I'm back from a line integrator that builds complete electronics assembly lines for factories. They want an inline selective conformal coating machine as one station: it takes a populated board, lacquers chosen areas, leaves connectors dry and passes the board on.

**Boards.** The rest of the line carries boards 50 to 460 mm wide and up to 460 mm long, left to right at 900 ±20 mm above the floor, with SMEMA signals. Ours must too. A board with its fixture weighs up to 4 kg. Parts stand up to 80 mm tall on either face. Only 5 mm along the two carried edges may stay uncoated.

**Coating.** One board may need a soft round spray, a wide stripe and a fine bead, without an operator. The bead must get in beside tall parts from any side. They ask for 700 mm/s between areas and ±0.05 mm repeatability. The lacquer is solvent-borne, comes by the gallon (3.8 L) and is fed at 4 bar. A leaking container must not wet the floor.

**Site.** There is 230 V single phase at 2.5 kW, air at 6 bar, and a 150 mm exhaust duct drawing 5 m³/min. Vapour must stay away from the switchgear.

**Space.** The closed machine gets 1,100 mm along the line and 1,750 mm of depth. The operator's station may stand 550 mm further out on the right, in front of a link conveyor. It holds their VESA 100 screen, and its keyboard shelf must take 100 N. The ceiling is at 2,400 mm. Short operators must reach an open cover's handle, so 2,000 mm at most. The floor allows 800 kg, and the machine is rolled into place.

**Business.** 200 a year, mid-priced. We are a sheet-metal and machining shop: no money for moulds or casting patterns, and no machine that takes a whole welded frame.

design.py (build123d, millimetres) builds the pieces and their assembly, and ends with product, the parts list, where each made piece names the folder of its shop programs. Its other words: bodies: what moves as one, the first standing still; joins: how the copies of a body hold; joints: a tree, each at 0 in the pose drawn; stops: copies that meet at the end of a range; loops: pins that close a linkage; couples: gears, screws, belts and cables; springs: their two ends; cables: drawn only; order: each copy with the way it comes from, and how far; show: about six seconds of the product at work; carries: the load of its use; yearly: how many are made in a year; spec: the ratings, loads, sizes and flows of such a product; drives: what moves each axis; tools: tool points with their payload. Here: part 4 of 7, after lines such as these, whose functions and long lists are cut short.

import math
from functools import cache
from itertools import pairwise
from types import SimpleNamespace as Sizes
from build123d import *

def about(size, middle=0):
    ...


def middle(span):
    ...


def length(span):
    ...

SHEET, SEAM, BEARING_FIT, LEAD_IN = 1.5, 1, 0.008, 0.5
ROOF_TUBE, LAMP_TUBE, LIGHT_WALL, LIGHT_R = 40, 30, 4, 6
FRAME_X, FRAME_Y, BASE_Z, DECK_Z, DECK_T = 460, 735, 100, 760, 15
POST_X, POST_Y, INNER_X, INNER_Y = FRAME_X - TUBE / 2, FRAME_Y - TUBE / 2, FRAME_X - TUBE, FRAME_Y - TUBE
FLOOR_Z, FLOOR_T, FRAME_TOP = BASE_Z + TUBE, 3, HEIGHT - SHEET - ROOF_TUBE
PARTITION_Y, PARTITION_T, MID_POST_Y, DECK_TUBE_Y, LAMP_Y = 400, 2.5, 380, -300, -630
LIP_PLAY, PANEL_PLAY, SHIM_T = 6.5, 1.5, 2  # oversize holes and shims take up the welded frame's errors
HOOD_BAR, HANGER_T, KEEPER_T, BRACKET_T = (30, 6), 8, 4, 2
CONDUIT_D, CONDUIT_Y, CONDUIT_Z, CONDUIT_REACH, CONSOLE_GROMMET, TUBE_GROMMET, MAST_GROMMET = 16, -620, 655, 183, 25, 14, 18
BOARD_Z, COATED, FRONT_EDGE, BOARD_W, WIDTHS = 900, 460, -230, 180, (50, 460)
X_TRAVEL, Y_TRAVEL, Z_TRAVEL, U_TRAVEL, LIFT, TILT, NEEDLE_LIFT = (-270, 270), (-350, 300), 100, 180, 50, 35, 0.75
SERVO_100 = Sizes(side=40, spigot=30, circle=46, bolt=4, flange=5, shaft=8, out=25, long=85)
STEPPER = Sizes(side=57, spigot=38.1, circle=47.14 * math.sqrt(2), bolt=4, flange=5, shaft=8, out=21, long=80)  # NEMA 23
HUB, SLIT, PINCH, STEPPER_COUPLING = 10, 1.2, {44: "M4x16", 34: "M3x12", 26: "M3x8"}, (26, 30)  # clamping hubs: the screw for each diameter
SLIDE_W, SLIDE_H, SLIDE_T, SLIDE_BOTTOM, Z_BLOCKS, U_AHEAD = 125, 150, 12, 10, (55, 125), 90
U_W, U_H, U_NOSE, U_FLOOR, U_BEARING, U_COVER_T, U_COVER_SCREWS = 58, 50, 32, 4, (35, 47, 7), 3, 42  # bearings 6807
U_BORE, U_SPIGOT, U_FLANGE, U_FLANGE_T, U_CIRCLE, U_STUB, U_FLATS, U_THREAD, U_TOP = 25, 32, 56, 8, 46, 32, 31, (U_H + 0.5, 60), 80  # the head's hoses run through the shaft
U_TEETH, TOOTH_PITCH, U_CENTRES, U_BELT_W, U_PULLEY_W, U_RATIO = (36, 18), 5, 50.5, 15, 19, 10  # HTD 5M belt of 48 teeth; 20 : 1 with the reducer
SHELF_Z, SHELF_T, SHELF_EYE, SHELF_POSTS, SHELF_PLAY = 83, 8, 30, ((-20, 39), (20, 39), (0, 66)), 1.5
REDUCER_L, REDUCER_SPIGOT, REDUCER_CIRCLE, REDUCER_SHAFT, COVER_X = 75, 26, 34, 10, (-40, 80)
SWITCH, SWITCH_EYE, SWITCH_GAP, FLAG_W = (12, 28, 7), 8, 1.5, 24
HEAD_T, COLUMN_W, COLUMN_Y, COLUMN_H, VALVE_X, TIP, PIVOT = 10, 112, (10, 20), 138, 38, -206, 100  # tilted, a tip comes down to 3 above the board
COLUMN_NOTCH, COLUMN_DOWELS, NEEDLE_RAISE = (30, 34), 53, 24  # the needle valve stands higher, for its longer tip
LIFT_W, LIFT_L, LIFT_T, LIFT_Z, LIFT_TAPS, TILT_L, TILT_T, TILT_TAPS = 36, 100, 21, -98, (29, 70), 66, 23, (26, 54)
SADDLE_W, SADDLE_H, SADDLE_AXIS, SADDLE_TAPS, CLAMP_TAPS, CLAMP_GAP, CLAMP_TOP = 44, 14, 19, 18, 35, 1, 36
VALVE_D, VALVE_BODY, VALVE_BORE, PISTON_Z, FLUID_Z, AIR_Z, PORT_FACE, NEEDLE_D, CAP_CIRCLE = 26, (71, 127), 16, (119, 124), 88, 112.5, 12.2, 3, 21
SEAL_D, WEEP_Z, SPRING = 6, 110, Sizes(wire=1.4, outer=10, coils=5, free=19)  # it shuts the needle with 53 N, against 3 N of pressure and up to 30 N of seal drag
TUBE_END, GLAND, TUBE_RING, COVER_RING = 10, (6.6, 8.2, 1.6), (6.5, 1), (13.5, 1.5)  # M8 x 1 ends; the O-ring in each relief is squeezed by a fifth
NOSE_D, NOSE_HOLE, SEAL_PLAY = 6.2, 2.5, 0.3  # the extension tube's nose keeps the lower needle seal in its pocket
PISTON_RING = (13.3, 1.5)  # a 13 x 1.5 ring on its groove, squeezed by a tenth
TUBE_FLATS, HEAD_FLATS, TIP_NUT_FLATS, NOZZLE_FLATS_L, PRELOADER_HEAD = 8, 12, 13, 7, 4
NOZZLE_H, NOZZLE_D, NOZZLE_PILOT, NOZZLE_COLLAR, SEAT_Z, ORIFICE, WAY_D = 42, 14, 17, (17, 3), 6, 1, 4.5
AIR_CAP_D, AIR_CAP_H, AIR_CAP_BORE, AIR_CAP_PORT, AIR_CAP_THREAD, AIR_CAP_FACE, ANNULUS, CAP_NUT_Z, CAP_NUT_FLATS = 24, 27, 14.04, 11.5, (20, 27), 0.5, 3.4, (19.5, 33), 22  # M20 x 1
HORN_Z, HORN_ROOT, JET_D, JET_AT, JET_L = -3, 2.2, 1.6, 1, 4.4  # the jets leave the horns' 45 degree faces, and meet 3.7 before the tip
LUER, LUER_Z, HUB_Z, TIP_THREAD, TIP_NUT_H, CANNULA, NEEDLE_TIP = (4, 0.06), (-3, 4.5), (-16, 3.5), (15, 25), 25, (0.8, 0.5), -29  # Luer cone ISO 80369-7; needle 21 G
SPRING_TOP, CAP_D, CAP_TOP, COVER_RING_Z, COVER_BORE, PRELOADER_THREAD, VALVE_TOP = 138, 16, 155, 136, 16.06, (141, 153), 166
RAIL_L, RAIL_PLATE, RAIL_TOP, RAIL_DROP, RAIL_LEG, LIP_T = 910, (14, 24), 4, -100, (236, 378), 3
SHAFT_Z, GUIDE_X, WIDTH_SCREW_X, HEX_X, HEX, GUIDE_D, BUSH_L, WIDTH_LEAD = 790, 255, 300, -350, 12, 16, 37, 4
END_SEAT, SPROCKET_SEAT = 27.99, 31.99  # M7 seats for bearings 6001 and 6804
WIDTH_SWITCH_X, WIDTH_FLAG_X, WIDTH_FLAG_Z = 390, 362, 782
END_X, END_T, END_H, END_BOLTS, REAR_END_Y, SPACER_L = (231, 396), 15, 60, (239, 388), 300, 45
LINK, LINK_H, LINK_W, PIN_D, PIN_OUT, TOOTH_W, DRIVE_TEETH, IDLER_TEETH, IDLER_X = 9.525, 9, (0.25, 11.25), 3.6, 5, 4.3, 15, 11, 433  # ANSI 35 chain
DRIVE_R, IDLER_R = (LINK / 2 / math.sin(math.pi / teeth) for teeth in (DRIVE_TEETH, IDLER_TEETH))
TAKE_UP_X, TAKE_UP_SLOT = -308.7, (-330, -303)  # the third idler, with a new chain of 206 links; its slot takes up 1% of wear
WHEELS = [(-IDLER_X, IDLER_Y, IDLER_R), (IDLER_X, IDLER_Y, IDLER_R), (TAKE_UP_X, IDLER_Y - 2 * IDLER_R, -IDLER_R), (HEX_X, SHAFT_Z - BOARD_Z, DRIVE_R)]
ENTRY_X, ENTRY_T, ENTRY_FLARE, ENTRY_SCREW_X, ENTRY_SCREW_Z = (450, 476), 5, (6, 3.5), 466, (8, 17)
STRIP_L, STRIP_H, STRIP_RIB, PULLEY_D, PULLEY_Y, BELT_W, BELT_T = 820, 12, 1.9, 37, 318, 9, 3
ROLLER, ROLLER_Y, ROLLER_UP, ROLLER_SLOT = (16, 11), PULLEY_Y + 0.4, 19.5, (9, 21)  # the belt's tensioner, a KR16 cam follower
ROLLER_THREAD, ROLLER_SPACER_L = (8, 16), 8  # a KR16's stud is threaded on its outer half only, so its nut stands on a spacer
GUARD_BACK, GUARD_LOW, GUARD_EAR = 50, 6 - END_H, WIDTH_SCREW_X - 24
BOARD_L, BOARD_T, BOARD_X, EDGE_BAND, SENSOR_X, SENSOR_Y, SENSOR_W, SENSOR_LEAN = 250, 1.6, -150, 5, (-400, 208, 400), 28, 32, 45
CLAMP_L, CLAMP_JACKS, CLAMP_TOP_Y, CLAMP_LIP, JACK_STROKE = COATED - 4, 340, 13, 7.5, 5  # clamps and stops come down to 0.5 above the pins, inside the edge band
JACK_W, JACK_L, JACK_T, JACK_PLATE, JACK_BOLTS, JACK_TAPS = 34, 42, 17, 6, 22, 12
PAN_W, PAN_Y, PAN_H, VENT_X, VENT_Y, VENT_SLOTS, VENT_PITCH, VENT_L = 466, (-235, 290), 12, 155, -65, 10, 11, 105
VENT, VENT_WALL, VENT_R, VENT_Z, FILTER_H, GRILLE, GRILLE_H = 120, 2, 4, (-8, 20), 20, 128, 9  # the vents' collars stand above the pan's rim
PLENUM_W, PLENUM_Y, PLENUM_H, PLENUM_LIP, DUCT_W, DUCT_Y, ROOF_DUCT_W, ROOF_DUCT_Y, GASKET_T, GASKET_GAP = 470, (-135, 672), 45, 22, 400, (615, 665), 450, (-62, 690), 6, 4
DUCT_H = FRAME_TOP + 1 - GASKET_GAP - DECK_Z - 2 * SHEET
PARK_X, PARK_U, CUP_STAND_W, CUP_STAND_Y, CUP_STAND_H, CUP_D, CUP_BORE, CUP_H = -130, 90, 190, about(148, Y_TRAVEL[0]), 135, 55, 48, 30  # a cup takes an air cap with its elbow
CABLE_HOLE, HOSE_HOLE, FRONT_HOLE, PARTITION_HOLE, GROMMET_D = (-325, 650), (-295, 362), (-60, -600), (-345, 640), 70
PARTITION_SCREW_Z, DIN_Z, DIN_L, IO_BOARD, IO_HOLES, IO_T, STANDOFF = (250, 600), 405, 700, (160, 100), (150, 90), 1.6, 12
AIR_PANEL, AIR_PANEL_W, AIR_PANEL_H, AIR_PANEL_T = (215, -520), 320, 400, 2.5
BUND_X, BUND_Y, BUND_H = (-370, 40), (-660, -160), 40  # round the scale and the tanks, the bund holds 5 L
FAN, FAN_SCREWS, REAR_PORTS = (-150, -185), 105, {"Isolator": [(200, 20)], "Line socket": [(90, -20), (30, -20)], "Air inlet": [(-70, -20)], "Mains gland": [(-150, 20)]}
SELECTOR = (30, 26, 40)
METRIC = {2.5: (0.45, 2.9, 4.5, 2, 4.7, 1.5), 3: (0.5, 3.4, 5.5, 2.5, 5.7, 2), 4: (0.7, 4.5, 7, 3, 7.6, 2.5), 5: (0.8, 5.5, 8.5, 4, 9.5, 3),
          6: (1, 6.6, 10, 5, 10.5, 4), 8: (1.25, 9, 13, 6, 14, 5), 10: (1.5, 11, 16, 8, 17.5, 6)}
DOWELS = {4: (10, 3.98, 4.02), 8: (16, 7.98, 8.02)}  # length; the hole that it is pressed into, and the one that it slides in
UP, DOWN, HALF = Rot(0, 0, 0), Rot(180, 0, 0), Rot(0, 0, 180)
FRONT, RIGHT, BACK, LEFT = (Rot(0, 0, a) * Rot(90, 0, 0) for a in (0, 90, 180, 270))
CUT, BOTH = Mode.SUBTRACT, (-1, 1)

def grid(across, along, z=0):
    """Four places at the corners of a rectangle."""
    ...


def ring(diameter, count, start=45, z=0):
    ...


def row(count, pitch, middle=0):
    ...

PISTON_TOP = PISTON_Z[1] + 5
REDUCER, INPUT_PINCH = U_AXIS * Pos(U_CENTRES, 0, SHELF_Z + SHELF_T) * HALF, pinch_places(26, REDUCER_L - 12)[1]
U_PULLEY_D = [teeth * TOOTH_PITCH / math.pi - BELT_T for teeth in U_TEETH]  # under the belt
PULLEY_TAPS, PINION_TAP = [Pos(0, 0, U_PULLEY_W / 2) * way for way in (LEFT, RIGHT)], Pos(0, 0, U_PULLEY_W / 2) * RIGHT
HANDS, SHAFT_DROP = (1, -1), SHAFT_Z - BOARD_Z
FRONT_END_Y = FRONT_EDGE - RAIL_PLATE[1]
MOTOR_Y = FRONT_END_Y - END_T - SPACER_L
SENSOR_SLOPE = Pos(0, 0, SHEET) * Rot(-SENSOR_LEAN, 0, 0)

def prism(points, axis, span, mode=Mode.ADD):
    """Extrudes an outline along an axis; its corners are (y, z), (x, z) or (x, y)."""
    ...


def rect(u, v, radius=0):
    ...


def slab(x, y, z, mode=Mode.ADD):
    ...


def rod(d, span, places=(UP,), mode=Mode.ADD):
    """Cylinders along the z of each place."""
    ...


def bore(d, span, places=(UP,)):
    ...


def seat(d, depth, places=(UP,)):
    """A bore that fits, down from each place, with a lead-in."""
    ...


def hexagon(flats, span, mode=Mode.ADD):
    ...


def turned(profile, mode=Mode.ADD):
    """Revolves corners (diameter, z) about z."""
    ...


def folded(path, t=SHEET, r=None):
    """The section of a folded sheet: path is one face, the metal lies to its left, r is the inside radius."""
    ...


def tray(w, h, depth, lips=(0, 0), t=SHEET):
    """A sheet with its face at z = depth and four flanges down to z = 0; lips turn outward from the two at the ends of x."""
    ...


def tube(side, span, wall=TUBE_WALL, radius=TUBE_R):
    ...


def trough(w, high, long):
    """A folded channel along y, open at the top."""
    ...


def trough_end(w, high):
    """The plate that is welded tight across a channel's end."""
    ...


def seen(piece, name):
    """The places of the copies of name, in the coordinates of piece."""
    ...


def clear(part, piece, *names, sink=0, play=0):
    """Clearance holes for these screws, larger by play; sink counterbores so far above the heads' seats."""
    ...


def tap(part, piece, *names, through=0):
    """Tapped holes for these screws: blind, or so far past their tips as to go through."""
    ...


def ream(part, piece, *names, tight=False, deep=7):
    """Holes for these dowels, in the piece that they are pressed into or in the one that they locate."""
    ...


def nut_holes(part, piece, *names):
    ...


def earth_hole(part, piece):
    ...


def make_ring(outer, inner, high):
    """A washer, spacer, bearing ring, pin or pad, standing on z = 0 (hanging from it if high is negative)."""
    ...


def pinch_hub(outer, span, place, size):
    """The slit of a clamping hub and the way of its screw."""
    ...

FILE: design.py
def make_u_shaft():
    d, low, (start, end) = U_BEARING[0], -U_FLOOR - U_FLANGE_T, U_THREAD
    with BuildPart() as part:
        turned([(U_BORE, low - 2), (U_BORE + 2, low - 3), (U_SPIGOT - 1.04, low - 3), (U_SPIGOT - 0.04, low - 2.5), (U_SPIGOT - 0.04, low), (U_FLANGE, low),
                (U_FLANGE, -U_FLOOR), (d + 5, -U_FLOOR), (d + 5, U_FLOOR), (d, U_FLOOR), (d, start - 2.5), (d - 2.2, start - 2.5), (d - 2.2, start), (d, start), (d, end - 1), (d - 2, end),
                (U_STUB - 0.02, end), (U_STUB - 0.02, U_TOP - 0.5), (U_STUB - 1.02, U_TOP), (U_BORE + 2, U_TOP), (U_BORE, U_TOP - 1)])
        spanner_flats(U_FLATS, (end + 2, U_TOP))  # for the pulley's screws
        tap(part, "U shaft", "Head plate screw", through=1)
        ream(part, "U shaft", "Flange dowel", tight=True, deep=U_FLANGE_T)
    return part.part


def make_u_lock_nut():
    d, high = U_BEARING[0], U_THREAD[1] - U_H - 1
    with BuildPart() as part:
        turned([(d, 0), (d + 5, 0), (d + 5, U_COVER_T + 0.5), (d + 13, U_COVER_T + 0.5), (d + 13, high), (d, high)])
        with Locations(*ring(d + 13, 4, 0, high)):  # for a hook spanner
            Box(4, 5, 2 * high, mode=CUT)
    return part.part


def make_u_pulley():
    """The teeth of belt and pulleys are left off."""
    with BuildPart() as part:
        rod(U_PULLEY_D[0], (0, U_PULLEY_W))
        bore(U_STUB, (0, U_PULLEY_W))
        bore(4, (0, U_PULLEY_D[0]), PULLEY_TAPS)
    return part.part


def make_u_pinion():
    d, rim = U_PULLEY_D[1], 1.5
    with BuildPart() as part:
        turned([(REDUCER_SHAFT, 0), (d + 6, 0), (d + 6, rim), (d, rim), (d, U_PULLEY_W - rim), (d + 6, U_PULLEY_W - rim), (d + 6, U_PULLEY_W), (REDUCER_SHAFT, U_PULLEY_W)])
        bore(4, (0, d), [PINION_TAP])
    return part.part


def make_u_belt():
    with BuildPart() as part:
        band([(x, 0, d / 2) for x, d in zip((0, U_CENTRES), U_PULLEY_D)], 0, BELT_T, (0, U_BELT_W))
    return part.part


def make_reducer_shelf():
    """It is drawn sideways in its screws' oversize holes to tension the belt; its eye leads the hoses into the shaft."""
    with BuildPart() as part:
        prism(rect((-U_W / 2, U_CENTRES + 26), (2 - U_NOSE, U_AHEAD - SLIDE_T - 2), 8), "Z", (0, SHELF_T))
        seat(REDUCER_SPIGOT + 0.04, SHELF_T, [Pos(U_CENTRES, 0, SHELF_T)])
        bore(SHELF_EYE, (0, SHELF_T))
        clear(part, "Reducer shelf", "Reducer screw")
        clear(part, "Reducer shelf", "Shelf screw", play=SHELF_PLAY)
    return part.part


def make_u_reducer():
    with BuildPart() as part:
        rod(44, (0, REDUCER_L - 26))
        rod(REDUCER_SPIGOT, (-2, 0))
        prism(rect(about(42), about(42), 3), "Z", (REDUCER_L - 26, REDUCER_L))
        turned([(0, -2), (12.08, -2), (12.08, 11.95), (30.2, 11.95), (30.2, 44.05), (16.08, 44.05), (16.08, REDUCER_L - 24), (SERVO_100.spigot + 0.04, REDUCER_L - 24),
                (SERVO_100.spigot + 0.04, REDUCER_L), (0, REDUCER_L)], CUT)
        bore(4, (0, 10), ring(REDUCER_CIRCLE + 2, 4))
        bore(4, (REDUCER_L - 9, REDUCER_L), ring(SERVO_100.circle, 4))
        bore(7, (0, 30), [INPUT_PINCH])  # for the key
    return part.part


def make_u_reducer_output():
    end = U_THREAD[1] + 2 - SHELF_Z - SHELF_T
    with BuildPart() as part:
        turned([(0, end), (REDUCER_SHAFT - 0.02, end), (REDUCER_SHAFT - 0.02, -3), (12, -3), (12, 12), (30, 12), (30, 30), (0, 30)])
        slab((-REDUCER_SHAFT, 0.5 - REDUCER_SHAFT / 2), about(REDUCER_SHAFT), (end, end + U_BELT_W), CUT)  # for the pinion's screw
    return part.part


def make_u_reducer_input():
    hub = (REDUCER_L - 12 - HUB, REDUCER_L - 12)
    with BuildPart() as part:
        turned([(0, 30.1), (22, 30.1), (22, 44), (16, 44), (16, hub[0]), (26, hub[0]), (26, hub[1]), (SERVO_100.shaft, hub[1]), (SERVO_100.shaft, REDUCER_L - 27), (0, REDUCER_L - 27)])
        pinch_hub(26, hub, INPUT_PINCH, PINCH[26])
    return part.part


def make_head_cover():
    (left, right), back = COVER_X, U_AHEAD + U_NOSE - 22
    with BuildPart() as part:
        prism(folded([(left, back), (left, -SHEET), (right, -SHEET), (right, back)]), "Z", (0, 190))
        clear(part, "Head cover", "Head cover screw")
    return part.part


# ---- Head
def make_head_plate():
    with BuildPart() as part:
        prism(rect(about(92), about(U_FLANGE + 4), 14), "Z", (-HEAD_T, 0))
        seat(U_SPIGOT, HEAD_T)
        clear(part, "Head plate", "Head plate screw", "Column screw", "U flag screw", sink=7)
        ream(part, "Head plate", "Flange dowel", deep=HEAD_T)
        ream(part, "Head plate", "Column dowel", tight=True, deep=HEAD_T)
    return part.part


def make_head_column():
    with BuildPart() as part:
        prism(rect(about(COLUMN_W), (-COLUMN_H, 0), 4), "Y", about(length(COLUMN_Y)))
        prism(rect(about(COLUMN_NOTCH[0]), about(2 * COLUMN_NOTCH[1]), 9), "Y", about(length(COLUMN_Y)), CUT)  # the hoses' way to the rear
        clear(part, "Head column", "Lift screw")
        tap(part, "Head column", "Column screw", "U flag screw")
        ream(part, "Head column", "Column dowel")
    return part.part


LIFT_BORES = [Pos(x, 0, 6) * Rot(-90, 0, 0) for x in about(13)]


def make_lift_body():
    with BuildPart() as part:
        slab(about(LIFT_W), about(LIFT_L), (0, 12))
        prism([(-4, 12), (4, 12), (5.5, 16), (-5.5, 16)], "Y", about(LIFT_L))
        bore(10.06, (8 - LIFT_L / 2, 16 - LIFT_L / 2 + LIFT), LIFT_BORES)
        bore(5.06, (-LIFT_L / 2, 0), LIFT_BORES)
        bore(4, (0, 8), grid(*LIFT_TAPS))
    return part.part


LIFT_TABLE_TAPS = [Pos(0, TIP + PIVOT - LIFT_Z, LIFT_T) * p for p in (*grid(*TILT_TAPS), *(Pos(x, 0) for x in about(SADDLE_TAPS)))]


def make_lift_table():
    piston = 8 - LIFT_L / 2 + LIFT
    with BuildPart() as part:
        slab(about(LIFT_W), (-LIFT_L / 2 - 8, LIFT_L / 2), (12.05, LIFT_T))
        prism([(-4.05, 12), (4.05, 12), (5.57, 16.05), (-5.57, 16.05)], "Y", (-LIFT_L / 2 - 1, LIFT_L / 2), CUT)
        slab(about(LIFT_W), (-LIFT_L / 2 - 8, -LIFT_L / 2 - 1), (1, 13))
        rod(5, (-LIFT_L / 2 - 2, piston), LIFT_BORES)
        rod(10, (piston, piston + 8), LIFT_BORES)
        bore(3, (-7, 0), LIFT_TABLE_TAPS)
    return part.part


def make_tilt_body():
    with BuildPart() as part:
        prism(rect(about(LIFT_W), about(TILT_L), 2), "Z", (0, TILT_T - 5))
        rod(5, (0, 7), [Pos(x, TILT_L / 2, 9) * Rot(-90, 0, 0) for x in about(12)])  # stop screws for 0 and 35 degrees
        turned([(0, 3.95), (20.1, 3.95), (20.1, 9.05), (14.06, 9.05), (14.06, TILT_T), (0, TILT_T)], CUT)
        bore(3.4, (0, TILT_T), grid(*TILT_TAPS))
        bore(6.2, (14.5, TILT_T), grid(*TILT_TAPS))
    return part.part


def make_tilt_table():
    with BuildPart() as part:
        turned([(0, 4), (20, 4), (20, 9), (14, 9), (14, TILT_T - 4.95), (30, TILT_T - 4.95), (30, TILT_T), (0, TILT_T)])
        bore(3, (TILT_T - 5, TILT_T), [Pos(x, 0) for x in about(SADDLE_TAPS)])
    return part.part


def make_valve_saddle():
    with BuildPart() as part:
        slab(about(SADDLE_W), about(SADDLE_H), (0, SADDLE_AXIS - CLAMP_GAP / 2))
        bore(VALVE_D, about(SADDLE_H), [Pos(0, 0, SADDLE_AXIS) * FRONT])
        clear(part, "Valve saddle", "Saddle screw", sink=SADDLE_AXIS)
        tap(part, "Valve saddle", "Clamp screw")
        ream(part, "Valve saddle", "Valve dowel", tight=True)
    return part.part


def make_valve_clamp():
    with BuildPart() as part:
        slab(about(SADDLE_W), about(SADDLE_H), (SADDLE_AXIS + CLAMP_GAP / 2, CLAMP_TOP))
        bore(VALVE_D, about(SADDLE_H), [Pos(0, 0, SADDLE_AXIS) * FRONT])
        clear(part, "Valve clamp", "Clamp screw")
    return part.part


# ---- Valve: air under the piston lifts the needle off its seat, the spring shuts it
def port(place, way):
    """A spot-faced M5 port whose passage runs in so far."""
    bore(9, (0, 3), [place])
    bore(5, (-4.8, 0), [place])
    bore(4.2, (-6.4, 0), [place])
    bore(2.5, (-way, 0), [place])


def tube_socket(z, way):
    """Corners (diameter, z) of an M8 x 1 socket, from its mouth inward: lead-in, O-ring seat, thread."""
    _, seat_d, deep = GLAND
    return [(d, z + way * along) for d, along in ((seat_d + 0.6, 0), (seat_d, 0.3), (seat_d, deep), (8, deep), (8, TUBE_END + 1), (7, TUBE_END + 1))]


def spanner_flats(across, span):
    for side in BOTH:
        slab(sorted((side * across / 2, side * across)), about(2 * across), span, CUT)


def make_valve_body():
    """Lacquer and pilot air each press their seal against its shoulder."""
    (low, top), floor = VALVE_BODY, PISTON_Z[0] - 1
    with BuildPart() as part:
        turned([(VALVE_D - 1, low), (VALVE_D, low + 0.5), (VALVE_D, top), (VALVE_BORE + 1, top), (VALVE_BORE, top - 1), (VALVE_BORE, floor), (SEAL_D, floor), (SEAL_D, floor - 3),
                (NEEDLE_D + 0.2, floor - 3), (NEEDLE_D + 0.2, FLUID_Z + 6), (SEAL_D, FLUID_Z + 6), (SEAL_D, FLUID_Z + 3), (7, FLUID_Z + 3), *tube_socket(low, 1)[::-1]])
        port(Pos(-PORT_FACE, 0, FLUID_Z) * LEFT, PORT_FACE - 2)
        port(Pos(PORT_FACE, 0, AIR_Z) * RIGHT, 7.5)
        bore(2, (AIR_Z, floor), [Pos(5.5, 0)])
        bore(2, (0, VALVE_D), [Pos(0, 0, WEEP_Z) * LEFT])  # weep hole between the seals
        bore(DOWELS[4][2], (-6, 0), [Pos(0, VALVE_D / 2, PIVOT) * BACK])  # for the saddle's dowel
        tap(part, "Valve body", "Valve cap screw")
    return part.part


TUBE_FLATS_Z = about(10, (NOZZLE_H + VALVE_BODY[0]) / 2)


def make_valve_tube():
    """Its nose ends just under the lower needle seal; the lacquer goes round the nose, and in by a cross hole."""
    (relief, _, wide), top = GLAND, seen("Valve tube", "Needle seal")[0].position.Z - SEAL_PLAY
    end = [(10, 0), (relief, 0), (relief, wide), (8, wide), (8, TUBE_END - 0.6), (6.8, TUBE_END)]
    nose = [(NOSE_D, VALVE_BODY[0] + TUBE_END), (NOSE_D, top), (WAY_D, top), (WAY_D, NOZZLE_H - TUBE_END)]
    with BuildPart() as part:
        turned([(d, NOZZLE_H - along) for d, along in end[::-1]] + [(d, VALVE_BODY[0] + along) for d, along in end] + nose)
        spanner_flats(TUBE_FLATS, TUBE_FLATS_Z)
        bore(NOSE_HOLE, about(2 * NOSE_D), [Pos(0, 0, FLUID_Z) * RIGHT])
    return part.part


def nozzle(*outside):
    """The seat, the socket and the flats, in an outside that is given from the tip up."""
    cone, floor = (WAY_D - ORIFICE) / 2 / math.tan(math.radians(59)), NOZZLE_H - TUBE_END - 3
    turned([(ORIFICE, outside[0][1]), *outside, (NOZZLE_D, NOZZLE_H), *tube_socket(NOZZLE_H, -1), (7, floor), (WAY_D, floor), (WAY_D, SEAT_Z + cone), (ORIFICE, SEAT_Z)])
    spanner_flats(HEAD_FLATS, (NOZZLE_H - NOZZLE_FLATS_L, NOZZLE_H))

def make_valve_nozzle():
    """Its pilot centres the air cap, which the nut draws up against its collar."""
    collar, high = NOZZLE_COLLAR
    with BuildPart() as part:
        nozzle((2.4, 0), (2.4, 3), (7, 8), (7, NOZZLE_PILOT), (NOZZLE_D - 1, NOZZLE_PILOT), (NOZZLE_D, NOZZLE_PILOT + 0.5), (NOZZLE_D, AIR_CAP_H), (collar, AIR_CAP_H),
               (collar, AIR_CAP_H + high), (NOZZLE_D, AIR_CAP_H + high))
    return part.part


def luer(z):
    return LUER[0] + LUER[1] * (z - LUER_Z[0]), z


def make_luer_nozzle():
    low, high = TIP_THREAD
    with BuildPart() as part:
        nozzle((2, SEAT_Z - 4), (2, LUER_Z[0]), *map(luer, LUER_Z), (7, LUER_Z[1]), (7, low), (8.8, low), (10, low + 0.6), (10, high), (8.6, high), (8.6, high + 2), (NOZZLE_D, high + 2))
    return part.part


def make_luer_needle():
    (low, top), (outer, inner), floor = HUB_Z, CANNULA, LUER_Z[0] - 1
    with BuildPart() as part:
        turned([(inner, NEEDLE_TIP), (outer, NEEDLE_TIP), (outer, low), (3, low), (6, floor - 2), (6, top - 1), (7.8, top - 1), (7.8, top), luer(top), luer(floor), (inner, low + 4)])
    return part.part


def make_tip_nut():
    """Draws the needle's hub onto the cone."""
    ledge, tapped = HUB_Z[1] - 1, TIP_THREAD[0] - 1
    with BuildPart() as part:
        turned([(6.5, 0), (NOZZLE_D - 4, 0), (NOZZLE_D, 2), (NOZZLE_D, TIP_NUT_H), (10, TIP_NUT_H), (10, tapped), (9, tapped), (9, ledge), (6.5, ledge)])
        spanner_flats(TIP_NUT_FLATS, (TIP_NUT_H - NOZZLE_FLATS_L, TIP_NUT_H))
    return part.part


def air_cap(nose, chamber):
    """A cap from the corners of its nose, outward, and those of its chamber's floor, inward."""
    low, high = AIR_CAP_THREAD
    turned([*nose, (AIR_CAP_D, low - 2), (18.6, low - 2), (18.6, low), (20, low), (20, high - 0.6), (18.8, high), (AIR_CAP_BORE + 0.6, high), (AIR_CAP_BORE, high - 0.3), *chamber])
    elbow = seen("Cone air cap", "Air cap elbow")[:1]
    bore(9, (0, 3), elbow)
    bore(5, (elbow[0].position.Y, 0), elbow)


def make_cone_air_cap():
    with BuildPart() as part:
        air_cap([(ANNULUS, AIR_CAP_FACE), (9, AIR_CAP_FACE), (AIR_CAP_D, 5.5)], [(AIR_CAP_BORE, 6), (9, 6), (9, 3), (ANNULUS, 3)])
    return part.part


JETS = [Pos(s * (HORN_ROOT + JET_AT), 0, AIR_CAP_FACE - JET_AT) * Rot(0, s * 45, 0) for s in BOTH]


def make_fan_air_cap(slotted=True):
    """A slot leaves two horns; their jets strike the spray from both sides and spread it along the slot."""
    mouth = HORN_ROOT + AIR_CAP_FACE - HORN_Z
    with BuildPart() as part:
        air_cap([(ANNULUS, HORN_Z), (16, HORN_Z), (AIR_CAP_D, 1)], [(AIR_CAP_BORE, 2), (ANNULUS, 2)])
        if slotted:
            prism([(-mouth, HORN_Z), (mouth, HORN_Z), (HORN_ROOT, AIR_CAP_FACE), (-HORN_ROOT, AIR_CAP_FACE)], "Y", about(AIR_CAP_D), CUT)
            bore(JET_D, (-1, JET_L), JETS)
    return part.part


def make_cap_nut():
    """With it slack, the cap is turned to aim its fan or its elbow."""
    (low, top), ledge, tapped = CAP_NUT_Z, AIR_CAP_H + NOZZLE_COLLAR[1], AIR_CAP_THREAD[1] + 0.5
    with BuildPart() as part:
        turned([(20, low), (AIR_CAP_D, low), (AIR_CAP_D, top), (NOZZLE_D + 0.5, top), (NOZZLE_D + 0.5, ledge), (19, ledge), (19, tapped), (20, tapped)])
        spanner_flats(CAP_NUT_FLATS, (tapped, top))
    return part.part


def needle_point(stock=0):
    """Corners (diameter, z) of the 100 degree point, which seats on the edge of the orifice; stock is left for grinding."""
    slope, flat = math.tan(math.radians(50)), 0.6
    tip = SEAT_Z - (ORIFICE - flat) / 2 / slope - stock
    return [(0, tip), (flat, tip), (NEEDLE_D + 2 * stock, tip + (NEEDLE_D + 2 * stock - flat) / 2 / slope)]


NEEDLE_SHANK = PISTON_Z[0] - 2


def make_valve_needle(stock=0):
    with BuildPart() as part:
        shoulder = [(NEEDLE_D + 2 * stock, NEEDLE_SHANK - 0.5), (NEEDLE_D, NEEDLE_SHANK)] if stock else []
        turned([*needle_point(stock), *shoulder, (NEEDLE_D, PISTON_Z[1] - 0.4), (NEEDLE_D - 0.8, PISTON_Z[1]), (0, PISTON_Z[1])])
    return part.part


def make_valve_piston():
    """The needle's thread is blind, so that no air passes it."""
    (low, top), d, groove = PISTON_Z, VALVE_BORE - 0.08, PISTON_RING[0]
    with BuildPart() as part:
        turned([(NEEDLE_D, low), (d, low), (d, low + 1.5), (groove, low + 1.5), (groove, top - 1.5), (d, top - 1.5), (d, top), (6.5, top), (6.5, PISTON_TOP), (0, PISTON_TOP),
                (0, top + 2.5), (2.5, top + 2.5), (2.5, top + 1), (NEEDLE_D, top + 1)])
    return part.part


def make_o_ring(inner, cord):
    with BuildPart() as part:
        Torus((inner + cord) / 2, cord / 2)
    return part.part


def make_valve_spring():
    return make_ring(SPRING.outer, SPRING.outer - 2 * SPRING.wire, SPRING_TOP - PISTON_Z[1])


def make_valve_cap():
    low, groove, tapped = VALVE_BODY[1], about(2, COVER_RING_Z), PRELOADER_THREAD[0] - 1.5
    with BuildPart() as part:
        turned([(11, low - 1.5), (VALVE_BORE - 0.1, low - 1.5), (VALVE_BORE - 0.1, low), (VALVE_D, low), (VALVE_D, low + 4), (CAP_D, low + 4), (CAP_D, groove[0]), (COVER_RING[0], groove[0]),
                (COVER_RING[0], groove[1]), (CAP_D, groove[1]), (CAP_D, CAP_TOP - 0.5), (CAP_D - 1, CAP_TOP), (12, CAP_TOP), (12, tapped), (11, tapped)])
        clear(part, "Valve cap", "Valve cap screw")
        bore(1.5, (0, CAP_D), [Pos(0, 0, low + 5.5) * RIGHT])  # vent
    return part.part


STROKE_THREAD = (CAP_TOP + PRELOADER_HEAD - 8, CAP_TOP + PRELOADER_HEAD)


def make_valve_preloader():
    """Tightened onto the cap, it holds the spring at its fitted length and carries the stroke screw."""
    (low, high), top = PRELOADER_THREAD, CAP_TOP + PRELOADER_HEAD
    with BuildPart() as part:
        turned([(4.5, SPRING_TOP), (10.8, SPRING_TOP), (10.8, low - 0.6), (12, low), (12, high), (10.6, high), (10.6, CAP_TOP),
                (14, CAP_TOP), (14, top), (4, top), (4, STROKE_THREAD[0]), (4.5, STROKE_THREAD[0])])
        spanner_flats(HEAD_FLATS, (CAP_TOP, top))
    return part.part


def make_valve_cover():
    """Pushed on over an O-ring, down to the cap's screws."""
    low = VALVE_BODY[1] + 6.5
    with BuildPart() as part:
        turned([(COVER_BORE, low + 1), (COVER_BORE + 1, low), (20, low), (20, VALVE_TOP - 1), (18, VALVE_TOP), (0, VALVE_TOP), (0, VALVE_TOP - 2), (COVER_BORE, VALVE_TOP - 2)])
    return part.part


def make_elbow():
    up = [Pos(0, 0, 8) * Rot(-90, 0, 0)]
    with BuildPart() as part:
        rod(5, (-3.2, 0))
        hexagon(7, (0, 3.5))
        rod(6.5, (3.5, 8))
        rod(8, (-4, 13), up)
        bore(2.2, (-3.2, 8))
        bore(4, (-1, 13), up)
    return part.part


# ---- Conveyor
def end_bracket(piece, *tapped):
    """Its inner face is z = 0; the seats open toward the other end of the shafts."""
    with BuildPart() as part:
        slab(about(length(END_X)), about(END_H), (-END_T, 0))
        for name, d, depth, past in (("Guide shaft", GUIDE_D, 10, 0), ("Screw bearing outer ring", END_SEAT, 8, 22), ("Shaft bearing outer ring", END_SEAT, 8, 22)):
            seats = [Pos(x, 0) for x in {round(p.position.X, 3) for p in seen(piece, name)} if abs(x) < length(END_X) / 2]
            if seats and (name != "Shaft bearing outer ring" or piece.startswith("Rear")):
                seat(d, depth, seats)
            if seats and past:
                bore(past, (-END_T, 0), seats)
        clear(part, piece, "End bracket screw")
        if tapped:
            clear(part, piece, "Front plate screw")
            tap(part, piece, *tapped, through=6)
        else:
            tap(part, piece, "Belt guard screw")
    return part.part


def make_front_left_bracket():
    return end_bracket("Front left bracket", "Stepper screw")


def make_front_right_bracket():
    return end_bracket("Front right bracket", "Stepper screw")


def make_rear_left_bracket():
    return end_bracket("Rear left bracket")


def make_rear_right_bracket():
    return end_bracket("Rear right bracket")


def rail_plate(piece, hand, *tapped):
    foot = DECK_Z + 2 - BOARD_Z
    half = [(RAIL_L / 2, RAIL_TOP), (RAIL_L / 2, RAIL_DROP, 5), (RAIL_LEG[1], RAIL_DROP, 8), (RAIL_LEG[1], foot, 5), (RAIL_LEG[0], foot, 5), (RAIL_LEG[0], RAIL_DROP, 8)]
    with BuildPart() as part:
        prism(half + [(-x, *rest) for x, *rest in half[::-1]], "Z", RAIL_PLATE)
        bore(GUIDE_D + 2, RAIL_PLATE, [Pos(s * GUIDE_X, SHAFT_DROP) for s in BOTH])
        bore(22, RAIL_PLATE, [Pos(s * WIDTH_SCREW_X, SHAFT_DROP) for s in BOTH])
        seat(SPROCKET_SEAT, 7, [Pos(hand * HEX_X, SHAFT_DROP, RAIL_PLATE[0]) * DOWN])
        bore(27, RAIL_PLATE, [Pos(hand * HEX_X, SHAFT_DROP)])
        bore(6.6, RAIL_PLATE, [Pos(hand * x, y) for x, y, _ in WHEELS[:2]])
        with BuildSketch(Plane.XY.offset(RAIL_PLATE[0])) as slot, Locations((hand * middle(TAKE_UP_SLOT), WHEELS[2][1])):
            SlotCenterToCenter(length(TAKE_UP_SLOT), 6.6)
        extrude(slot.sketch, length(RAIL_PLATE), mode=CUT)
        tap(part, piece, "Wear strip screw", "Clamp cylinder screw", "Stop cylinder screw", *tapped, through=6)
        tap(part, piece, "Lip screw")
    return part.part


def make_front_rail_plate():
    return rail_plate("Front rail plate", 1, "Front plate screw", "Sensor bracket screw")


def make_rear_rail_plate():
    return rail_plate("Rear rail plate", -1, "Bush screw", "Width nut screw", "Width flag screw")


def strip_section():
    """Corners (y, z); the rib runs between the chain's plates, and holds them 0.25 from the board's edge."""
    (low, top), (near, far) = about(STRIP_H), about(TOOTH_W, middle(LINK_W))
    return [(low, 0), (top, 0), (top, near), (top + STRIP_RIB, near), (top + STRIP_RIB, far), (top, far), (top, RAIL_PLATE[0]), (low, RAIL_PLATE[0])]


def make_wear_strip():
    with BuildPart() as part:
        prism(strip_section(), "X", about(STRIP_L))
        clear(part, "Wear strip", "Wear strip screw", sink=5)
    return part.part


def make_cover_lip():
    with BuildPart() as part:
        prism(rect(about(2 * ENTRY_X[1]), about(RAIL_PLATE[1]), 2), "Z", (0, LIP_T))
        clear(part, "Cover lip", "Lip screw", "Entry screw")
    return part.part


def entry_plate(edge, t):
    """Lies under the lip's end, round the rail plate's end; edge is its side toward the board."""
    (near, far), plate_end = ENTRY_X, RAIL_L / 2 + 1
    prism([*edge, (far, RAIL_PLATE[1], 2), (plate_end, RAIL_PLATE[1]), (plate_end, RAIL_PLATE[0] - 1), (near, RAIL_PLATE[0] - 1)], "Y", about(t))
    return [Pos(ENTRY_SCREW_X, 0, z) * FRONT for z in ENTRY_SCREW_Z]


def make_entry_guide():
    """Its flare brings a board that arrives up to 3.5 aside into line with the chain."""
    (near, far), (long, wide) = ENTRY_X, ENTRY_FLARE
    with BuildPart() as part:
        holes = entry_plate([(near, LINK_W[0]), (far - long, LINK_W[0], 8), (far, LINK_W[0] + wide)], ENTRY_T)
        bore(METRIC[4][1], about(ENTRY_T), holes)
    return part.part


def make_entry_ledge():
    """Bears a short board, 1 below the pins, until the chain has it."""
    with BuildPart() as part:
        holes = entry_plate([(x, 0.5 - EDGE_BAND, 2) for x in ENTRY_X], LIP_T)
        bore(4, about(LIP_T), holes)
    return part.part


def make_width_flag():
    drop = WIDTH_FLAG_Z - DECK_Z - SWITCH[2] - SWITCH_GAP
    with BuildPart() as part:
        prism(folded([(-drop, FLAG_W), (-drop, 0), (7, 0)]), "X", (WIDTH_FLAG_X - WIDTH_SWITCH_X - SWITCH[0] / 2, 12))
        clear(part, "Width flag", "Width flag screw")
    return part.part


def belt_line(wheels, out=0):
    """The closed line that runs clockwise round wheels (x, y, r), out beyond their pitch circles; a negative r is passed on its other side."""
    runs = []
    for (x0, y0, r0), (x1, y1, r1) in pairwise([*wheels, wheels[0]]):
        angle = math.atan2(y1 - y0, x1 - x0) + math.acos((r0 - r1) / math.hypot(x1 - x0, y1 - y0))
        normal = Vector(math.cos(angle), math.sin(angle))
        runs.append((Vector(x0, y0) + normal * (r0 + out), Vector(x1, y1) + normal * (r1 + out)))
    return Wire([edge for (a, b), (c, _) in pairwise([*runs, runs[0]]) for edge in (Edge.make_line(a, b), Edge.make_tangent_arc(b, b - a, c))])


def band(wheels, inner, outer, span):
    extrude(Pos(0, 0, span[0]) * Face(belt_line(wheels, outer), [belt_line(wheels, inner)]), length(span), dir=(0, 0, 1))


def make_chain(hand):
    """Link plates as two bands, with every other pin lengthened to carry the board."""
    wheels = WHEELS if hand > 0 else [(-x, y, r) for x, y, r in WHEELS[::-1]]
    line, gap = belt_line(wheels), about(TOOTH_W + 0.5, middle(LINK_W))
    count = round(line.length / LINK / 2)
    pins = [line.position_at(k / count) for k in range(count)]
    with BuildPart() as part:
        for span in ((LINK_W[0], gap[0]), (gap[1], LINK_W[1])):
            band(wheels, -LINK_H / 2, LINK_H / 2, span)
        rod(PIN_D, (-PIN_OUT, LINK_W[0]), [Pos(p) for p in pins])
        rod(5, gap, [Pos(p) for p in pins if all(math.hypot(p.X - x, p.Y - y) > abs(r) + 6 for x, y, r in wheels)])
    return part.part


def sprocket(teeth, radius):
    rod(2 * radius + 4, about(TOOTH_W, middle(LINK_W)))
    bore(6, LINK_W, ring(2 * radius + 1, teeth, 90))
    rod(2 * radius - LINK_H, (LINK_W[0] + 0.5, LINK_W[1]))


def make_idler():
    with BuildPart() as part:
        sprocket(IDLER_TEETH, IDLER_R)
        bore(12.06, LINK_W)
        bore(16, about(4.1, middle(LINK_W)))
    return part.part


def make_idler_hub():
    with BuildPart() as part:
        rod(12, (LINK_W[0], RAIL_PLATE[0]))
        rod(15.9, about(4, middle(LINK_W)))
        bore(6.1, (0, RAIL_PLATE[0]))
    return part.part


def make_drive_sprocket():
    """Held by its bearing in the rail plate; the shaft slides through it."""
    with BuildPart() as part:
        sprocket(DRIVE_TEETH, DRIVE_R)
        rod(23, (LINK_W[1], RAIL_PLATE[0]))
        rod(20, (RAIL_PLATE[0], RAIL_PLATE[1] - 1))
        hexagon(HEX + 0.15, (0, RAIL_PLATE[1]), CUT)
    return part.part


HEX_L = REAR_END_Y + END_T - MOTOR_Y - STEPPER.out - 2


def make_hexagon_shaft():
    with BuildPart() as part:
        hexagon(HEX, (0, HEX_L))
    return part.part


def make_hex_ring():
    with BuildPart() as part:
        rod(18, (0, 8))
        hexagon(HEX + 0.04, (0, 8), CUT)
    return part.part


def make_width_screw():
    """Tr16 x 4, its ends machined; the thread is left plain."""
    span, front = REAR_END_Y - FRONT_END_Y, MOTOR_Y + STEPPER.out + 2 - FRONT_END_Y
    with BuildPart() as part:
        turned([(0, front), (12, front), (12, 0), (16, 0), (16, span), (12, span), (12, span + 40), (0, span + 40)])
        slab(about(12), (5.5, 6), (span + 28, span + 40), CUT)  # for the pulley's screw
    return part.part


def make_width_nut():
    with BuildPart() as part:
        rod(44, (0, 6))
        slab(about(26), about(44), (0, 6), Mode.INTERSECT)
        rod(22, (0, 32))
        bore(16.1, (0, 32))
        bore(5.5, (0, 6), ring(33, 2, 90))
    return part.part


def make_ball_bush():
    with BuildPart() as part:
        prism(rect(about(37), about(37), 4), "Z", (0, 6))
        rod(28, (0, BUSH_L))
        bore(GUIDE_D + 0.04, (0, BUSH_L))
        bore(4.5, (0, 6), ring(38, 4))
    return part.part


def make_pulley():
    with BuildPart() as part:
        turned([(12, 0), (44, 0), (44, 1.5), (PULLEY_D, 1.5), (PULLEY_D, BELT_W + 2.5), (44, BELT_W + 2.5), (44, BELT_W + 4), (25, BELT_W + 4), (25, 21), (12, 21)])
        bore(4, (0, 13), [Pos(0, 0, 17) * Rot(-90, 0, 0)])
    return part.part


def make_width_belt():
    """The teeth of belt and pulleys are left off."""
    with BuildPart() as part:
        band([(-WIDTH_SCREW_X, 0, PULLEY_D / 2), (0, ROLLER_UP, -ROLLER[0] / 2 - BELT_T), (WIDTH_SCREW_X, 0, PULLEY_D / 2)], 0, BELT_T, (0, BELT_W))
    return part.part


def make_belt_roller():
    d, wide = ROLLER
    with BuildPart() as part:
        turned([(12.6, 0.6), (d, 0.6), (d, wide + 0.6), (12.6, wide + 0.6), (12.6, wide - 0.95), (8.06, wide - 0.95), (8.06, 2.15), (12.6, 2.15)])
    return part.part


def make_belt_roller_stud():
    wide = ROLLER[1]
    with BuildPart() as part:
        turned([(0, -ROLLER_THREAD[1]), (6, -ROLLER_THREAD[1]), (6, 0), (12.5, 0), (12.5, 2.1), (8, 2.1), (8, wide - 0.9), (12.5, wide - 0.9), (12.5, wide + 1.2), (0, wide + 1.2)])
        hexagon(4, (wide - 2, wide + 1.2), CUT)
    return part.part


def make_belt_guard():
    """With its front, it shuts in the belt and the pulleys."""
    front, back, half = ROLLER_Y - REAR_END_Y, GUARD_BACK, WIDTH_SCREW_X + 45
    with BuildPart() as part:
        prism(folded([(front, 0), (back, 0), (back, GUARD_LOW)]), "X", about(2 * half - 6 * SHEET))
        prism(folded([(-half, GUARD_LOW), (-half, 0), (half, 0), (half, GUARD_LOW)]), "Y", (front, back - 3 * SHEET))
        for side in BOTH:
            slab(sorted((side * GUARD_EAR, side * (half - 3 * SHEET))), (0, front), (0, SHEET))
        clear(part, "Belt guard", "Belt guard screw")
    return part.part


def make_belt_guard_front():
    """Carries the belt's tensioner in a slot."""
    with BuildPart() as part:
        prism(rect(about(2 * GUARD_EAR - 2), (GUARD_LOW, SHEET)), "Z", (0, SHEET))
        with BuildSketch() as slot, Locations((0, SHAFT_Z - DECK_Z - END_H + middle(ROLLER_SLOT))):
            SlotCenterToCenter(length(ROLLER_SLOT), 6.4, rotation=90)
        extrude(slot.sketch, SHEET, mode=CUT)
    return part.part


def jack_rods():
    return [Pos(x, 0, JACK_T / 2) * Rot(-90, 0, 0) for x in (0, *about(JACK_BOLTS))]


def make_jack_body():
    """A guided air cylinder, drawn run out by its spring; air draws it down. The top of its plate is y = 0."""
    top, (piston, *guides) = -JACK_PLATE - JACK_STROKE - 0.5, jack_rods()
    with BuildPart() as part:
        slab(about(JACK_W), (top + 0.5 - JACK_L, top), (0, JACK_T))
        bore(10.06, (top - 11 - JACK_STROKE, top - 6), [piston])
        bore(5.06, (top - 6, top), [piston])
        bore(5.06, (top - 28, top), guides)
        bore(4.5, (0, JACK_T), [Pos(x, top + 6.5 - JACK_L) for x in about(JACK_BOLTS)])
    return part.part


def make_jack_piston():
    top, (piston, *guides) = -JACK_PLATE - JACK_STROKE - 0.5, jack_rods()
    with BuildPart() as part:
        slab(about(JACK_W), (-JACK_PLATE, 0), (0.5, JACK_T))
        rod(5, (top - 6, -1), [piston])
        rod(10, (top - 11, top - 6), [piston])
        rod(5, (top - 16, -1), guides)
        bore(3, (-JACK_PLATE, 0), [Pos(x, 0, JACK_T / 2) * Rot(-90, 0, 0) for x in about(JACK_TAPS)])
    return part.part


def edge_finger(piece, long, t, reach, back, *ears):
    """Lies on the cylinders' plates, passes over the rail and turns down, so far inside the board's edge."""
    lip = -RAIL_PLATE[1] - reach
    with BuildPart() as part:
        prism(folded([(-CLAMP_LIP, lip), (t, lip), (t, back)], t), "X", about(long))
        for x in ears:
            slab(about(JACK_W, x), (0, t), (back, JACK_T))
        clear(part, piece, f"{piece} screw")
    return part.part


def make_clamp_bar():
    return edge_finger("Clamp bar", CLAMP_L, SHEET, EDGE_BAND - 1.5, -2, *about(CLAMP_JACKS))


def make_stop_finger():
    return edge_finger("Stop finger", JACK_W, BRACKET_T, EDGE_BAND - 0.5, JACK_T)


def make_sensor_bracket():
    tip = (SENSOR_SLOPE * Pos(0, 21)).position
    with BuildPart() as part:
        prism(folded([(tip.Y, tip.Z), (0, SHEET), (-58, SHEET)]), "X", about(SENSOR_W))
        clear(part, "Sensor bracket", "Sensor bracket screw")
        nut_holes(part, "Sensor bracket", "Board sensor nut")
    return part.part


def make_circuit_board():
    with BuildPart() as part:
        slab(about(BOARD_L), about(BOARD_W), (0, BOARD_T))
        for x, y, w, high in ((-70, 30, 28, 3), (-20, -35, 20, 3), (45, 25, 34, 4), (85, -40, 14, 2), (-85, -45, 16, 2)):
            slab(about(w, x), about(w, y), (BOARD_T, BOARD_T + high))
    return part.part


# ---- Liner, extraction and cups, in stainless steel
def make_spill_pan():
    """Welded tight to its ends and collars; the collars locate it in the deck, and it is lined with paper."""
    with BuildPart() as part:
        trough(PAN_W, PAN_H, length(PAN_Y))
        for x in about(2 * VENT_X):
            prism(rect(about(VENT, x), about(VENT, VENT_Y - middle(PAN_Y)), VENT_R), "Z", (0, SHEET), CUT)
    return part.part


def make_pan_end():
    with BuildPart() as part:
        trough_end(PAN_W, PAN_H)
    return part.part


def make_vent_collar():
    with BuildPart() as part:
        tube(VENT, VENT_Z, VENT_WALL, VENT_R)
    return part.part


def make_vent_filter():
    with BuildPart() as part:
        prism(rect(about(VENT + 1), about(VENT + 1), VENT_R), "Z", (0, SHEET))
        prism(rect(about(VENT - 2 * VENT_WALL - 1), about(VENT - 2 * VENT_WALL - 1), VENT_R), "Z", (-FILTER_H, 0))
    return part.part


def make_vent_grille():
    with BuildPart() as part:
        tray(GRILLE, GRILLE, GRILLE_H)
        with BuildSketch(Plane.XY.offset(GRILLE_H - SHEET)) as slots, GridLocations(VENT_PITCH, 1, VENT_SLOTS, 1):
            SlotOverall(VENT_L, 7, rotation=90)
        extrude(slots.sketch, SHEET, mode=CUT)
    return part.part


def make_plenum():
    x = PLENUM_W / 2
    with BuildPart() as part:
        prism(folded([(x + PLENUM_LIP, SHEET), (x, SHEET), (x, PLENUM_H), (-x, PLENUM_H), (-x, SHEET), (-x - PLENUM_LIP, SHEET)]), "Y", about(length(PLENUM_Y)))
        clear(part, "Plenum", "Plenum screw")
    return part.part


def make_plenum_front_end():
    """Its slots, well above the floor, draw the vapour out of the tanks' bay."""
    with BuildPart() as part:
        trough_end(PLENUM_W, PLENUM_H)
        with BuildSketch() as slots, Locations((0, PLENUM_H - 14)), GridLocations(70, 1, 6, 1):
            SlotOverall(50, 8)
        extrude(slots.sketch, SHEET, mode=CUT)
    return part.part


def make_plenum_rear_end():
    with BuildPart() as part:
        trough_end(PLENUM_W, PLENUM_H)
    return part.part


def make_bund():
    with BuildPart() as part:
        trough(length(BUND_X), BUND_H, length(BUND_Y))
    return part.part


def make_bund_end():
    with BuildPart() as part:
        trough_end(length(BUND_X), BUND_H)
    return part.part


def make_duct_flange():
    with BuildPart() as part:
        prism(rect(about(DUCT_W + 50), about(length(DUCT_Y) + 16), 4), "Z", (0, SHEET))
        prism(rect(about(DUCT_W - 8), about(length(DUCT_Y) - 8), 3), "Z", (0, SHEET), CUT)
        clear(part, "Duct flange", "Duct screw")
    return part.part


def make_duct_front():
    x, y = DUCT_W / 2, length(DUCT_Y) / 2
    with BuildPart() as part:
        prism(folded([(-x, y), (-x, -y), (x, -y), (x, y)]), "Z", (0, DUCT_H))
    return part.part


def make_duct_back():
    with BuildPart() as part:
        slab(about(DUCT_W), (0, DUCT_H), (0, SHEET))
    return part.part


def make_duct_gasket():
    with BuildPart() as part:
        prism(rect(about(DUCT_W + 16), about(length(DUCT_Y) + 16), 4), "Z", (0, GASKET_T))
        prism(rect(about(DUCT_W - 8), about(length(DUCT_Y) - 8), 3), "Z", (0, GASKET_T), CUT)
    return part.part


def make_roof_duct():
    deep = ROOF_TUBE - 1
    with BuildPart() as part:
        tray(ROOF_DUCT_W, length(ROOF_DUCT_Y), deep)
        prism(rect(about(DUCT_W - 10), about(length(DUCT_Y) - 8, middle(DUCT_Y) - middle(ROOF_DUCT_Y)), 3), "Z", (0, deep), CUT)
        bore(TUBE_GROMMET, (-SHEET, 0), seen("Roof duct", "Tap grommet")[1:])  # the flow switch reads the suction here
    return part.part


def make_cup_stand():
    x = CUP_STAND_W / 2
    with BuildPart() as part:
        prism(folded([(x + 24, SHEET), (x, SHEET), (x, CUP_STAND_H), (-x, CUP_STAND_H), (-x, SHEET), (-x - 24, SHEET)]), "Y", about(length(CUP_STAND_Y)))
        bore(CUP_D - 3.5, (-SHEET, 0), seen("Cup stand", "Cup"))
        clear(part, "Cup stand", "Cup stand screw")
    return part.part


def make_cup():
    with BuildPart() as part:
        turned([(0, -10), (CUP_D - 5, -10), (CUP_D - 4, -9.5), (CUP_D - 4, 0), (CUP_D, 0), (CUP_D, CUP_H), (CUP_BORE, CUP_H), (CUP_BORE, -7), (0, -7)])
    return part.part


# ---- Electrics, air and fluid
PARTITION_Z = (FLOOR_Z + FLOOR_T + 0.5, DECK_Z - DECK_T - 0.5)


def make_partition():
    x, top, t = INNER_X - SHIM_T, PARTITION_Z[1], PARTITION_T
    with BuildPart() as part:
        prism(folded([(x, -36), (x, 0), (-x, 0), (-x, -36)], t), "Y", PARTITION_Z)
        prism(rect(about(PLENUM_W + 2), (top - PLENUM_H - 0.5, top + 9), 3), "Z", (-t, 0), CUT)
        slab(about(PLENUM_W + 2 * PLENUM_LIP + 2), (top - 3, top), (-t, 0), CUT)
        bore(GROMMET_D, (-t, 0), seen("Partition", "Partition grommet"))
        bore(4.2, (0, t), seen("Partition", "IO standoff"))
        clear(part, "Partition", "Partition screw", play=PANEL_PLAY)
        nut_holes(part, "Partition", "Unit nut", "DIN rail nut")
        earth_hole(part, "Partition")
    return part.part


def make_partition_shim():
    """Slid in once the partition stands; a thinner or thicker one suits the frame as it was welded."""
    with BuildPart() as part:
        slab(about(28), PARTITION_Z, (0, SHIM_T))
        clear(part, "Partition shim", "Partition screw", play=2 * PANEL_PLAY)
    return part.part


def make_cable_seal():
    """Packed round the cables in a grommet; their ways through it are left out."""
    return make_ring(GROMMET_D - 8, 0, -12)


def make_air_panel():
    with BuildPart() as part:
        prism(folded([(0, -60), (0, 0), (AIR_PANEL_H, 0)][::-1], AIR_PANEL_T), "X", about(AIR_PANEL_W))
        clear(part, "Air panel", "Air panel screw")
        nut_holes(part, "Air panel", "Air unit nut")
    return part.part


def unit(w, h, depth):
    """A bought unit's case, with a tab above and below."""
    slab(about(min(w, 30)), about(h + 24), (0, 2))
    prism(rect(about(w), about(h), 2), "Z", (0, depth))
    bore(4.5, (0, 2), [Pos(0, y) for y in about(h + 12)])


def make_electric_unit(w, h, depth, *_):
    with BuildPart() as part:
        unit(w, h, depth - 10)
        with Locations(*[(0, y, depth - 5) for y in row(3, h / 3.5)]):  # sockets
            Box(w / 2.5, h / 5, 10)
        with Locations(*[(w / 2, y, depth / 2 - 5) for y in row(7, h / 9)]):  # vents
            Box(4, h / 20, depth / 2, mode=CUT)
    return part.part


def make_manifold(w, h, depth, *_):
    with BuildPart() as part:
        unit(w, h, 16)
        with Locations(*[(0, y, depth / 2 + 8) for y in row(int(h // 13), 12.5)]):
            Box(w - 4, 10.5, depth - 16)
    return part.part


def make_regulator(w, h, depth, *_):
    with BuildPart() as part:
        unit(w, h, depth - 14)
        rod(40, (0, depth), [Pos(0, -12)])  # gauge
        rod(22, (0, depth + 8), [Pos(0, 22)])  # knob
    return part.part


def make_air_set(w, h, depth, *_):
    with BuildPart() as part:
        unit(w, h, 3)
        slab(about(w - 10), (0, 44), (0, depth - 10))
        rod(38, (-h / 2 + 4, 0), [Pos(0, 0, 26) * Rot(-90, 0, 0)])  # filter bowl
        rod(40, (0, depth), [Pos(x, 22) for x in row(3, 56)])  # shut-off, gauge, pressure switch
    return part.part


def make_din_rail():
    with BuildPart() as part:
        prism([(-17.5, 6.5), (-13.5, 6.5), (-13.5, 0), (13.5, 0), (13.5, 6.5), (17.5, 6.5), (17.5, 7.5), (12.5, 7.5), (12.5, 1), (-12.5, 1), (-12.5, 7.5), (-17.5, 7.5)], "X", about(DIN_L))
        bore(4.5, (0, 1), [Pos(x, 0) for x in row(3, DIN_L / 2 - 12)])
    return part.part


def make_din_unit(w, h, depth, *_):
    with BuildPart() as part:
        prism([(-h / 2, 3), (-15, 3), (-15, 6.5), (-17.5, 6.5), (-17.5, 7.5), (17.5, 7.5), (17.5, 6.5), (15, 6.5), (15, 3), (h / 2, 3), (h / 2, 0.7 * depth), (h / 4, 0.7 * depth),
               (h / 4, depth), (-h / 4, depth), (-h / 4, 0.7 * depth), (-h / 2, 0.7 * depth)], "X", about(w))
    return part.part


def make_io_board():
    with BuildPart() as part:
        slab(*map(about, IO_BOARD), (0, IO_T))
        bore(3.2, (0, IO_T), grid(*IO_HOLES))
    return part.part


def make_earth_lug():
    with BuildPart() as part:
        prism(rect(about(8), (-18, 4), 3), "Z", (0, 1))
        bore(4.3, (0, 1))
    return part.part


def make_tank(d, high):
    with BuildPart() as part:
        turned([(0, 0), (d, 0, 8), (d, high - 22), (d + 24, high - 22), (d + 24, high, 3), (0, high)])
        turned([(0, 3), (d - 5, 3, 6), (d - 5, high - 12), (0, high - 12)], CUT)
        rod(16, (high, high + 24), [Pos(x, 0) for x in about(d / 2)])  # air in, lacquer out through a filter
        rod(8, (10, high - 6), [Pos(d / 4, 0)])  # dip tube
        rod(26, (high, high + 16), ring(d - 8, 4))  # lid knobs
    return part.part


def make_selector_valve():
    """Screwed onto the tank's outlet; its lever feeds the three valves with lacquer, or with solvent for flushing."""
    w, deep, high = SELECTOR
    with BuildPart() as part:
        prism(rect(about(w), about(deep), 3), "Z", (0, high))
        rod(12, (0, deep / 2 + 8), [Pos(0, 0, 26) * FRONT])
        slab(about(8), (-deep / 2 - 12, -deep / 2 - 6), (20, 60))
        bore(16, (0, 17))
    return part.part


def make_filter_fan():
    with BuildPart() as part:
        prism(rect(about(120), about(120), 6), "Z", (-38, 0))
        bore(114, (-32, 0))
        rod(44, (-34, -4))
        with Locations(*ring(80, 4, 0, -35)):
            Cylinder(16, 6, mode=CUT)
        bore(4, (-12, 0), grid(FAN_SCREWS, FAN_SCREWS))
    return part.part
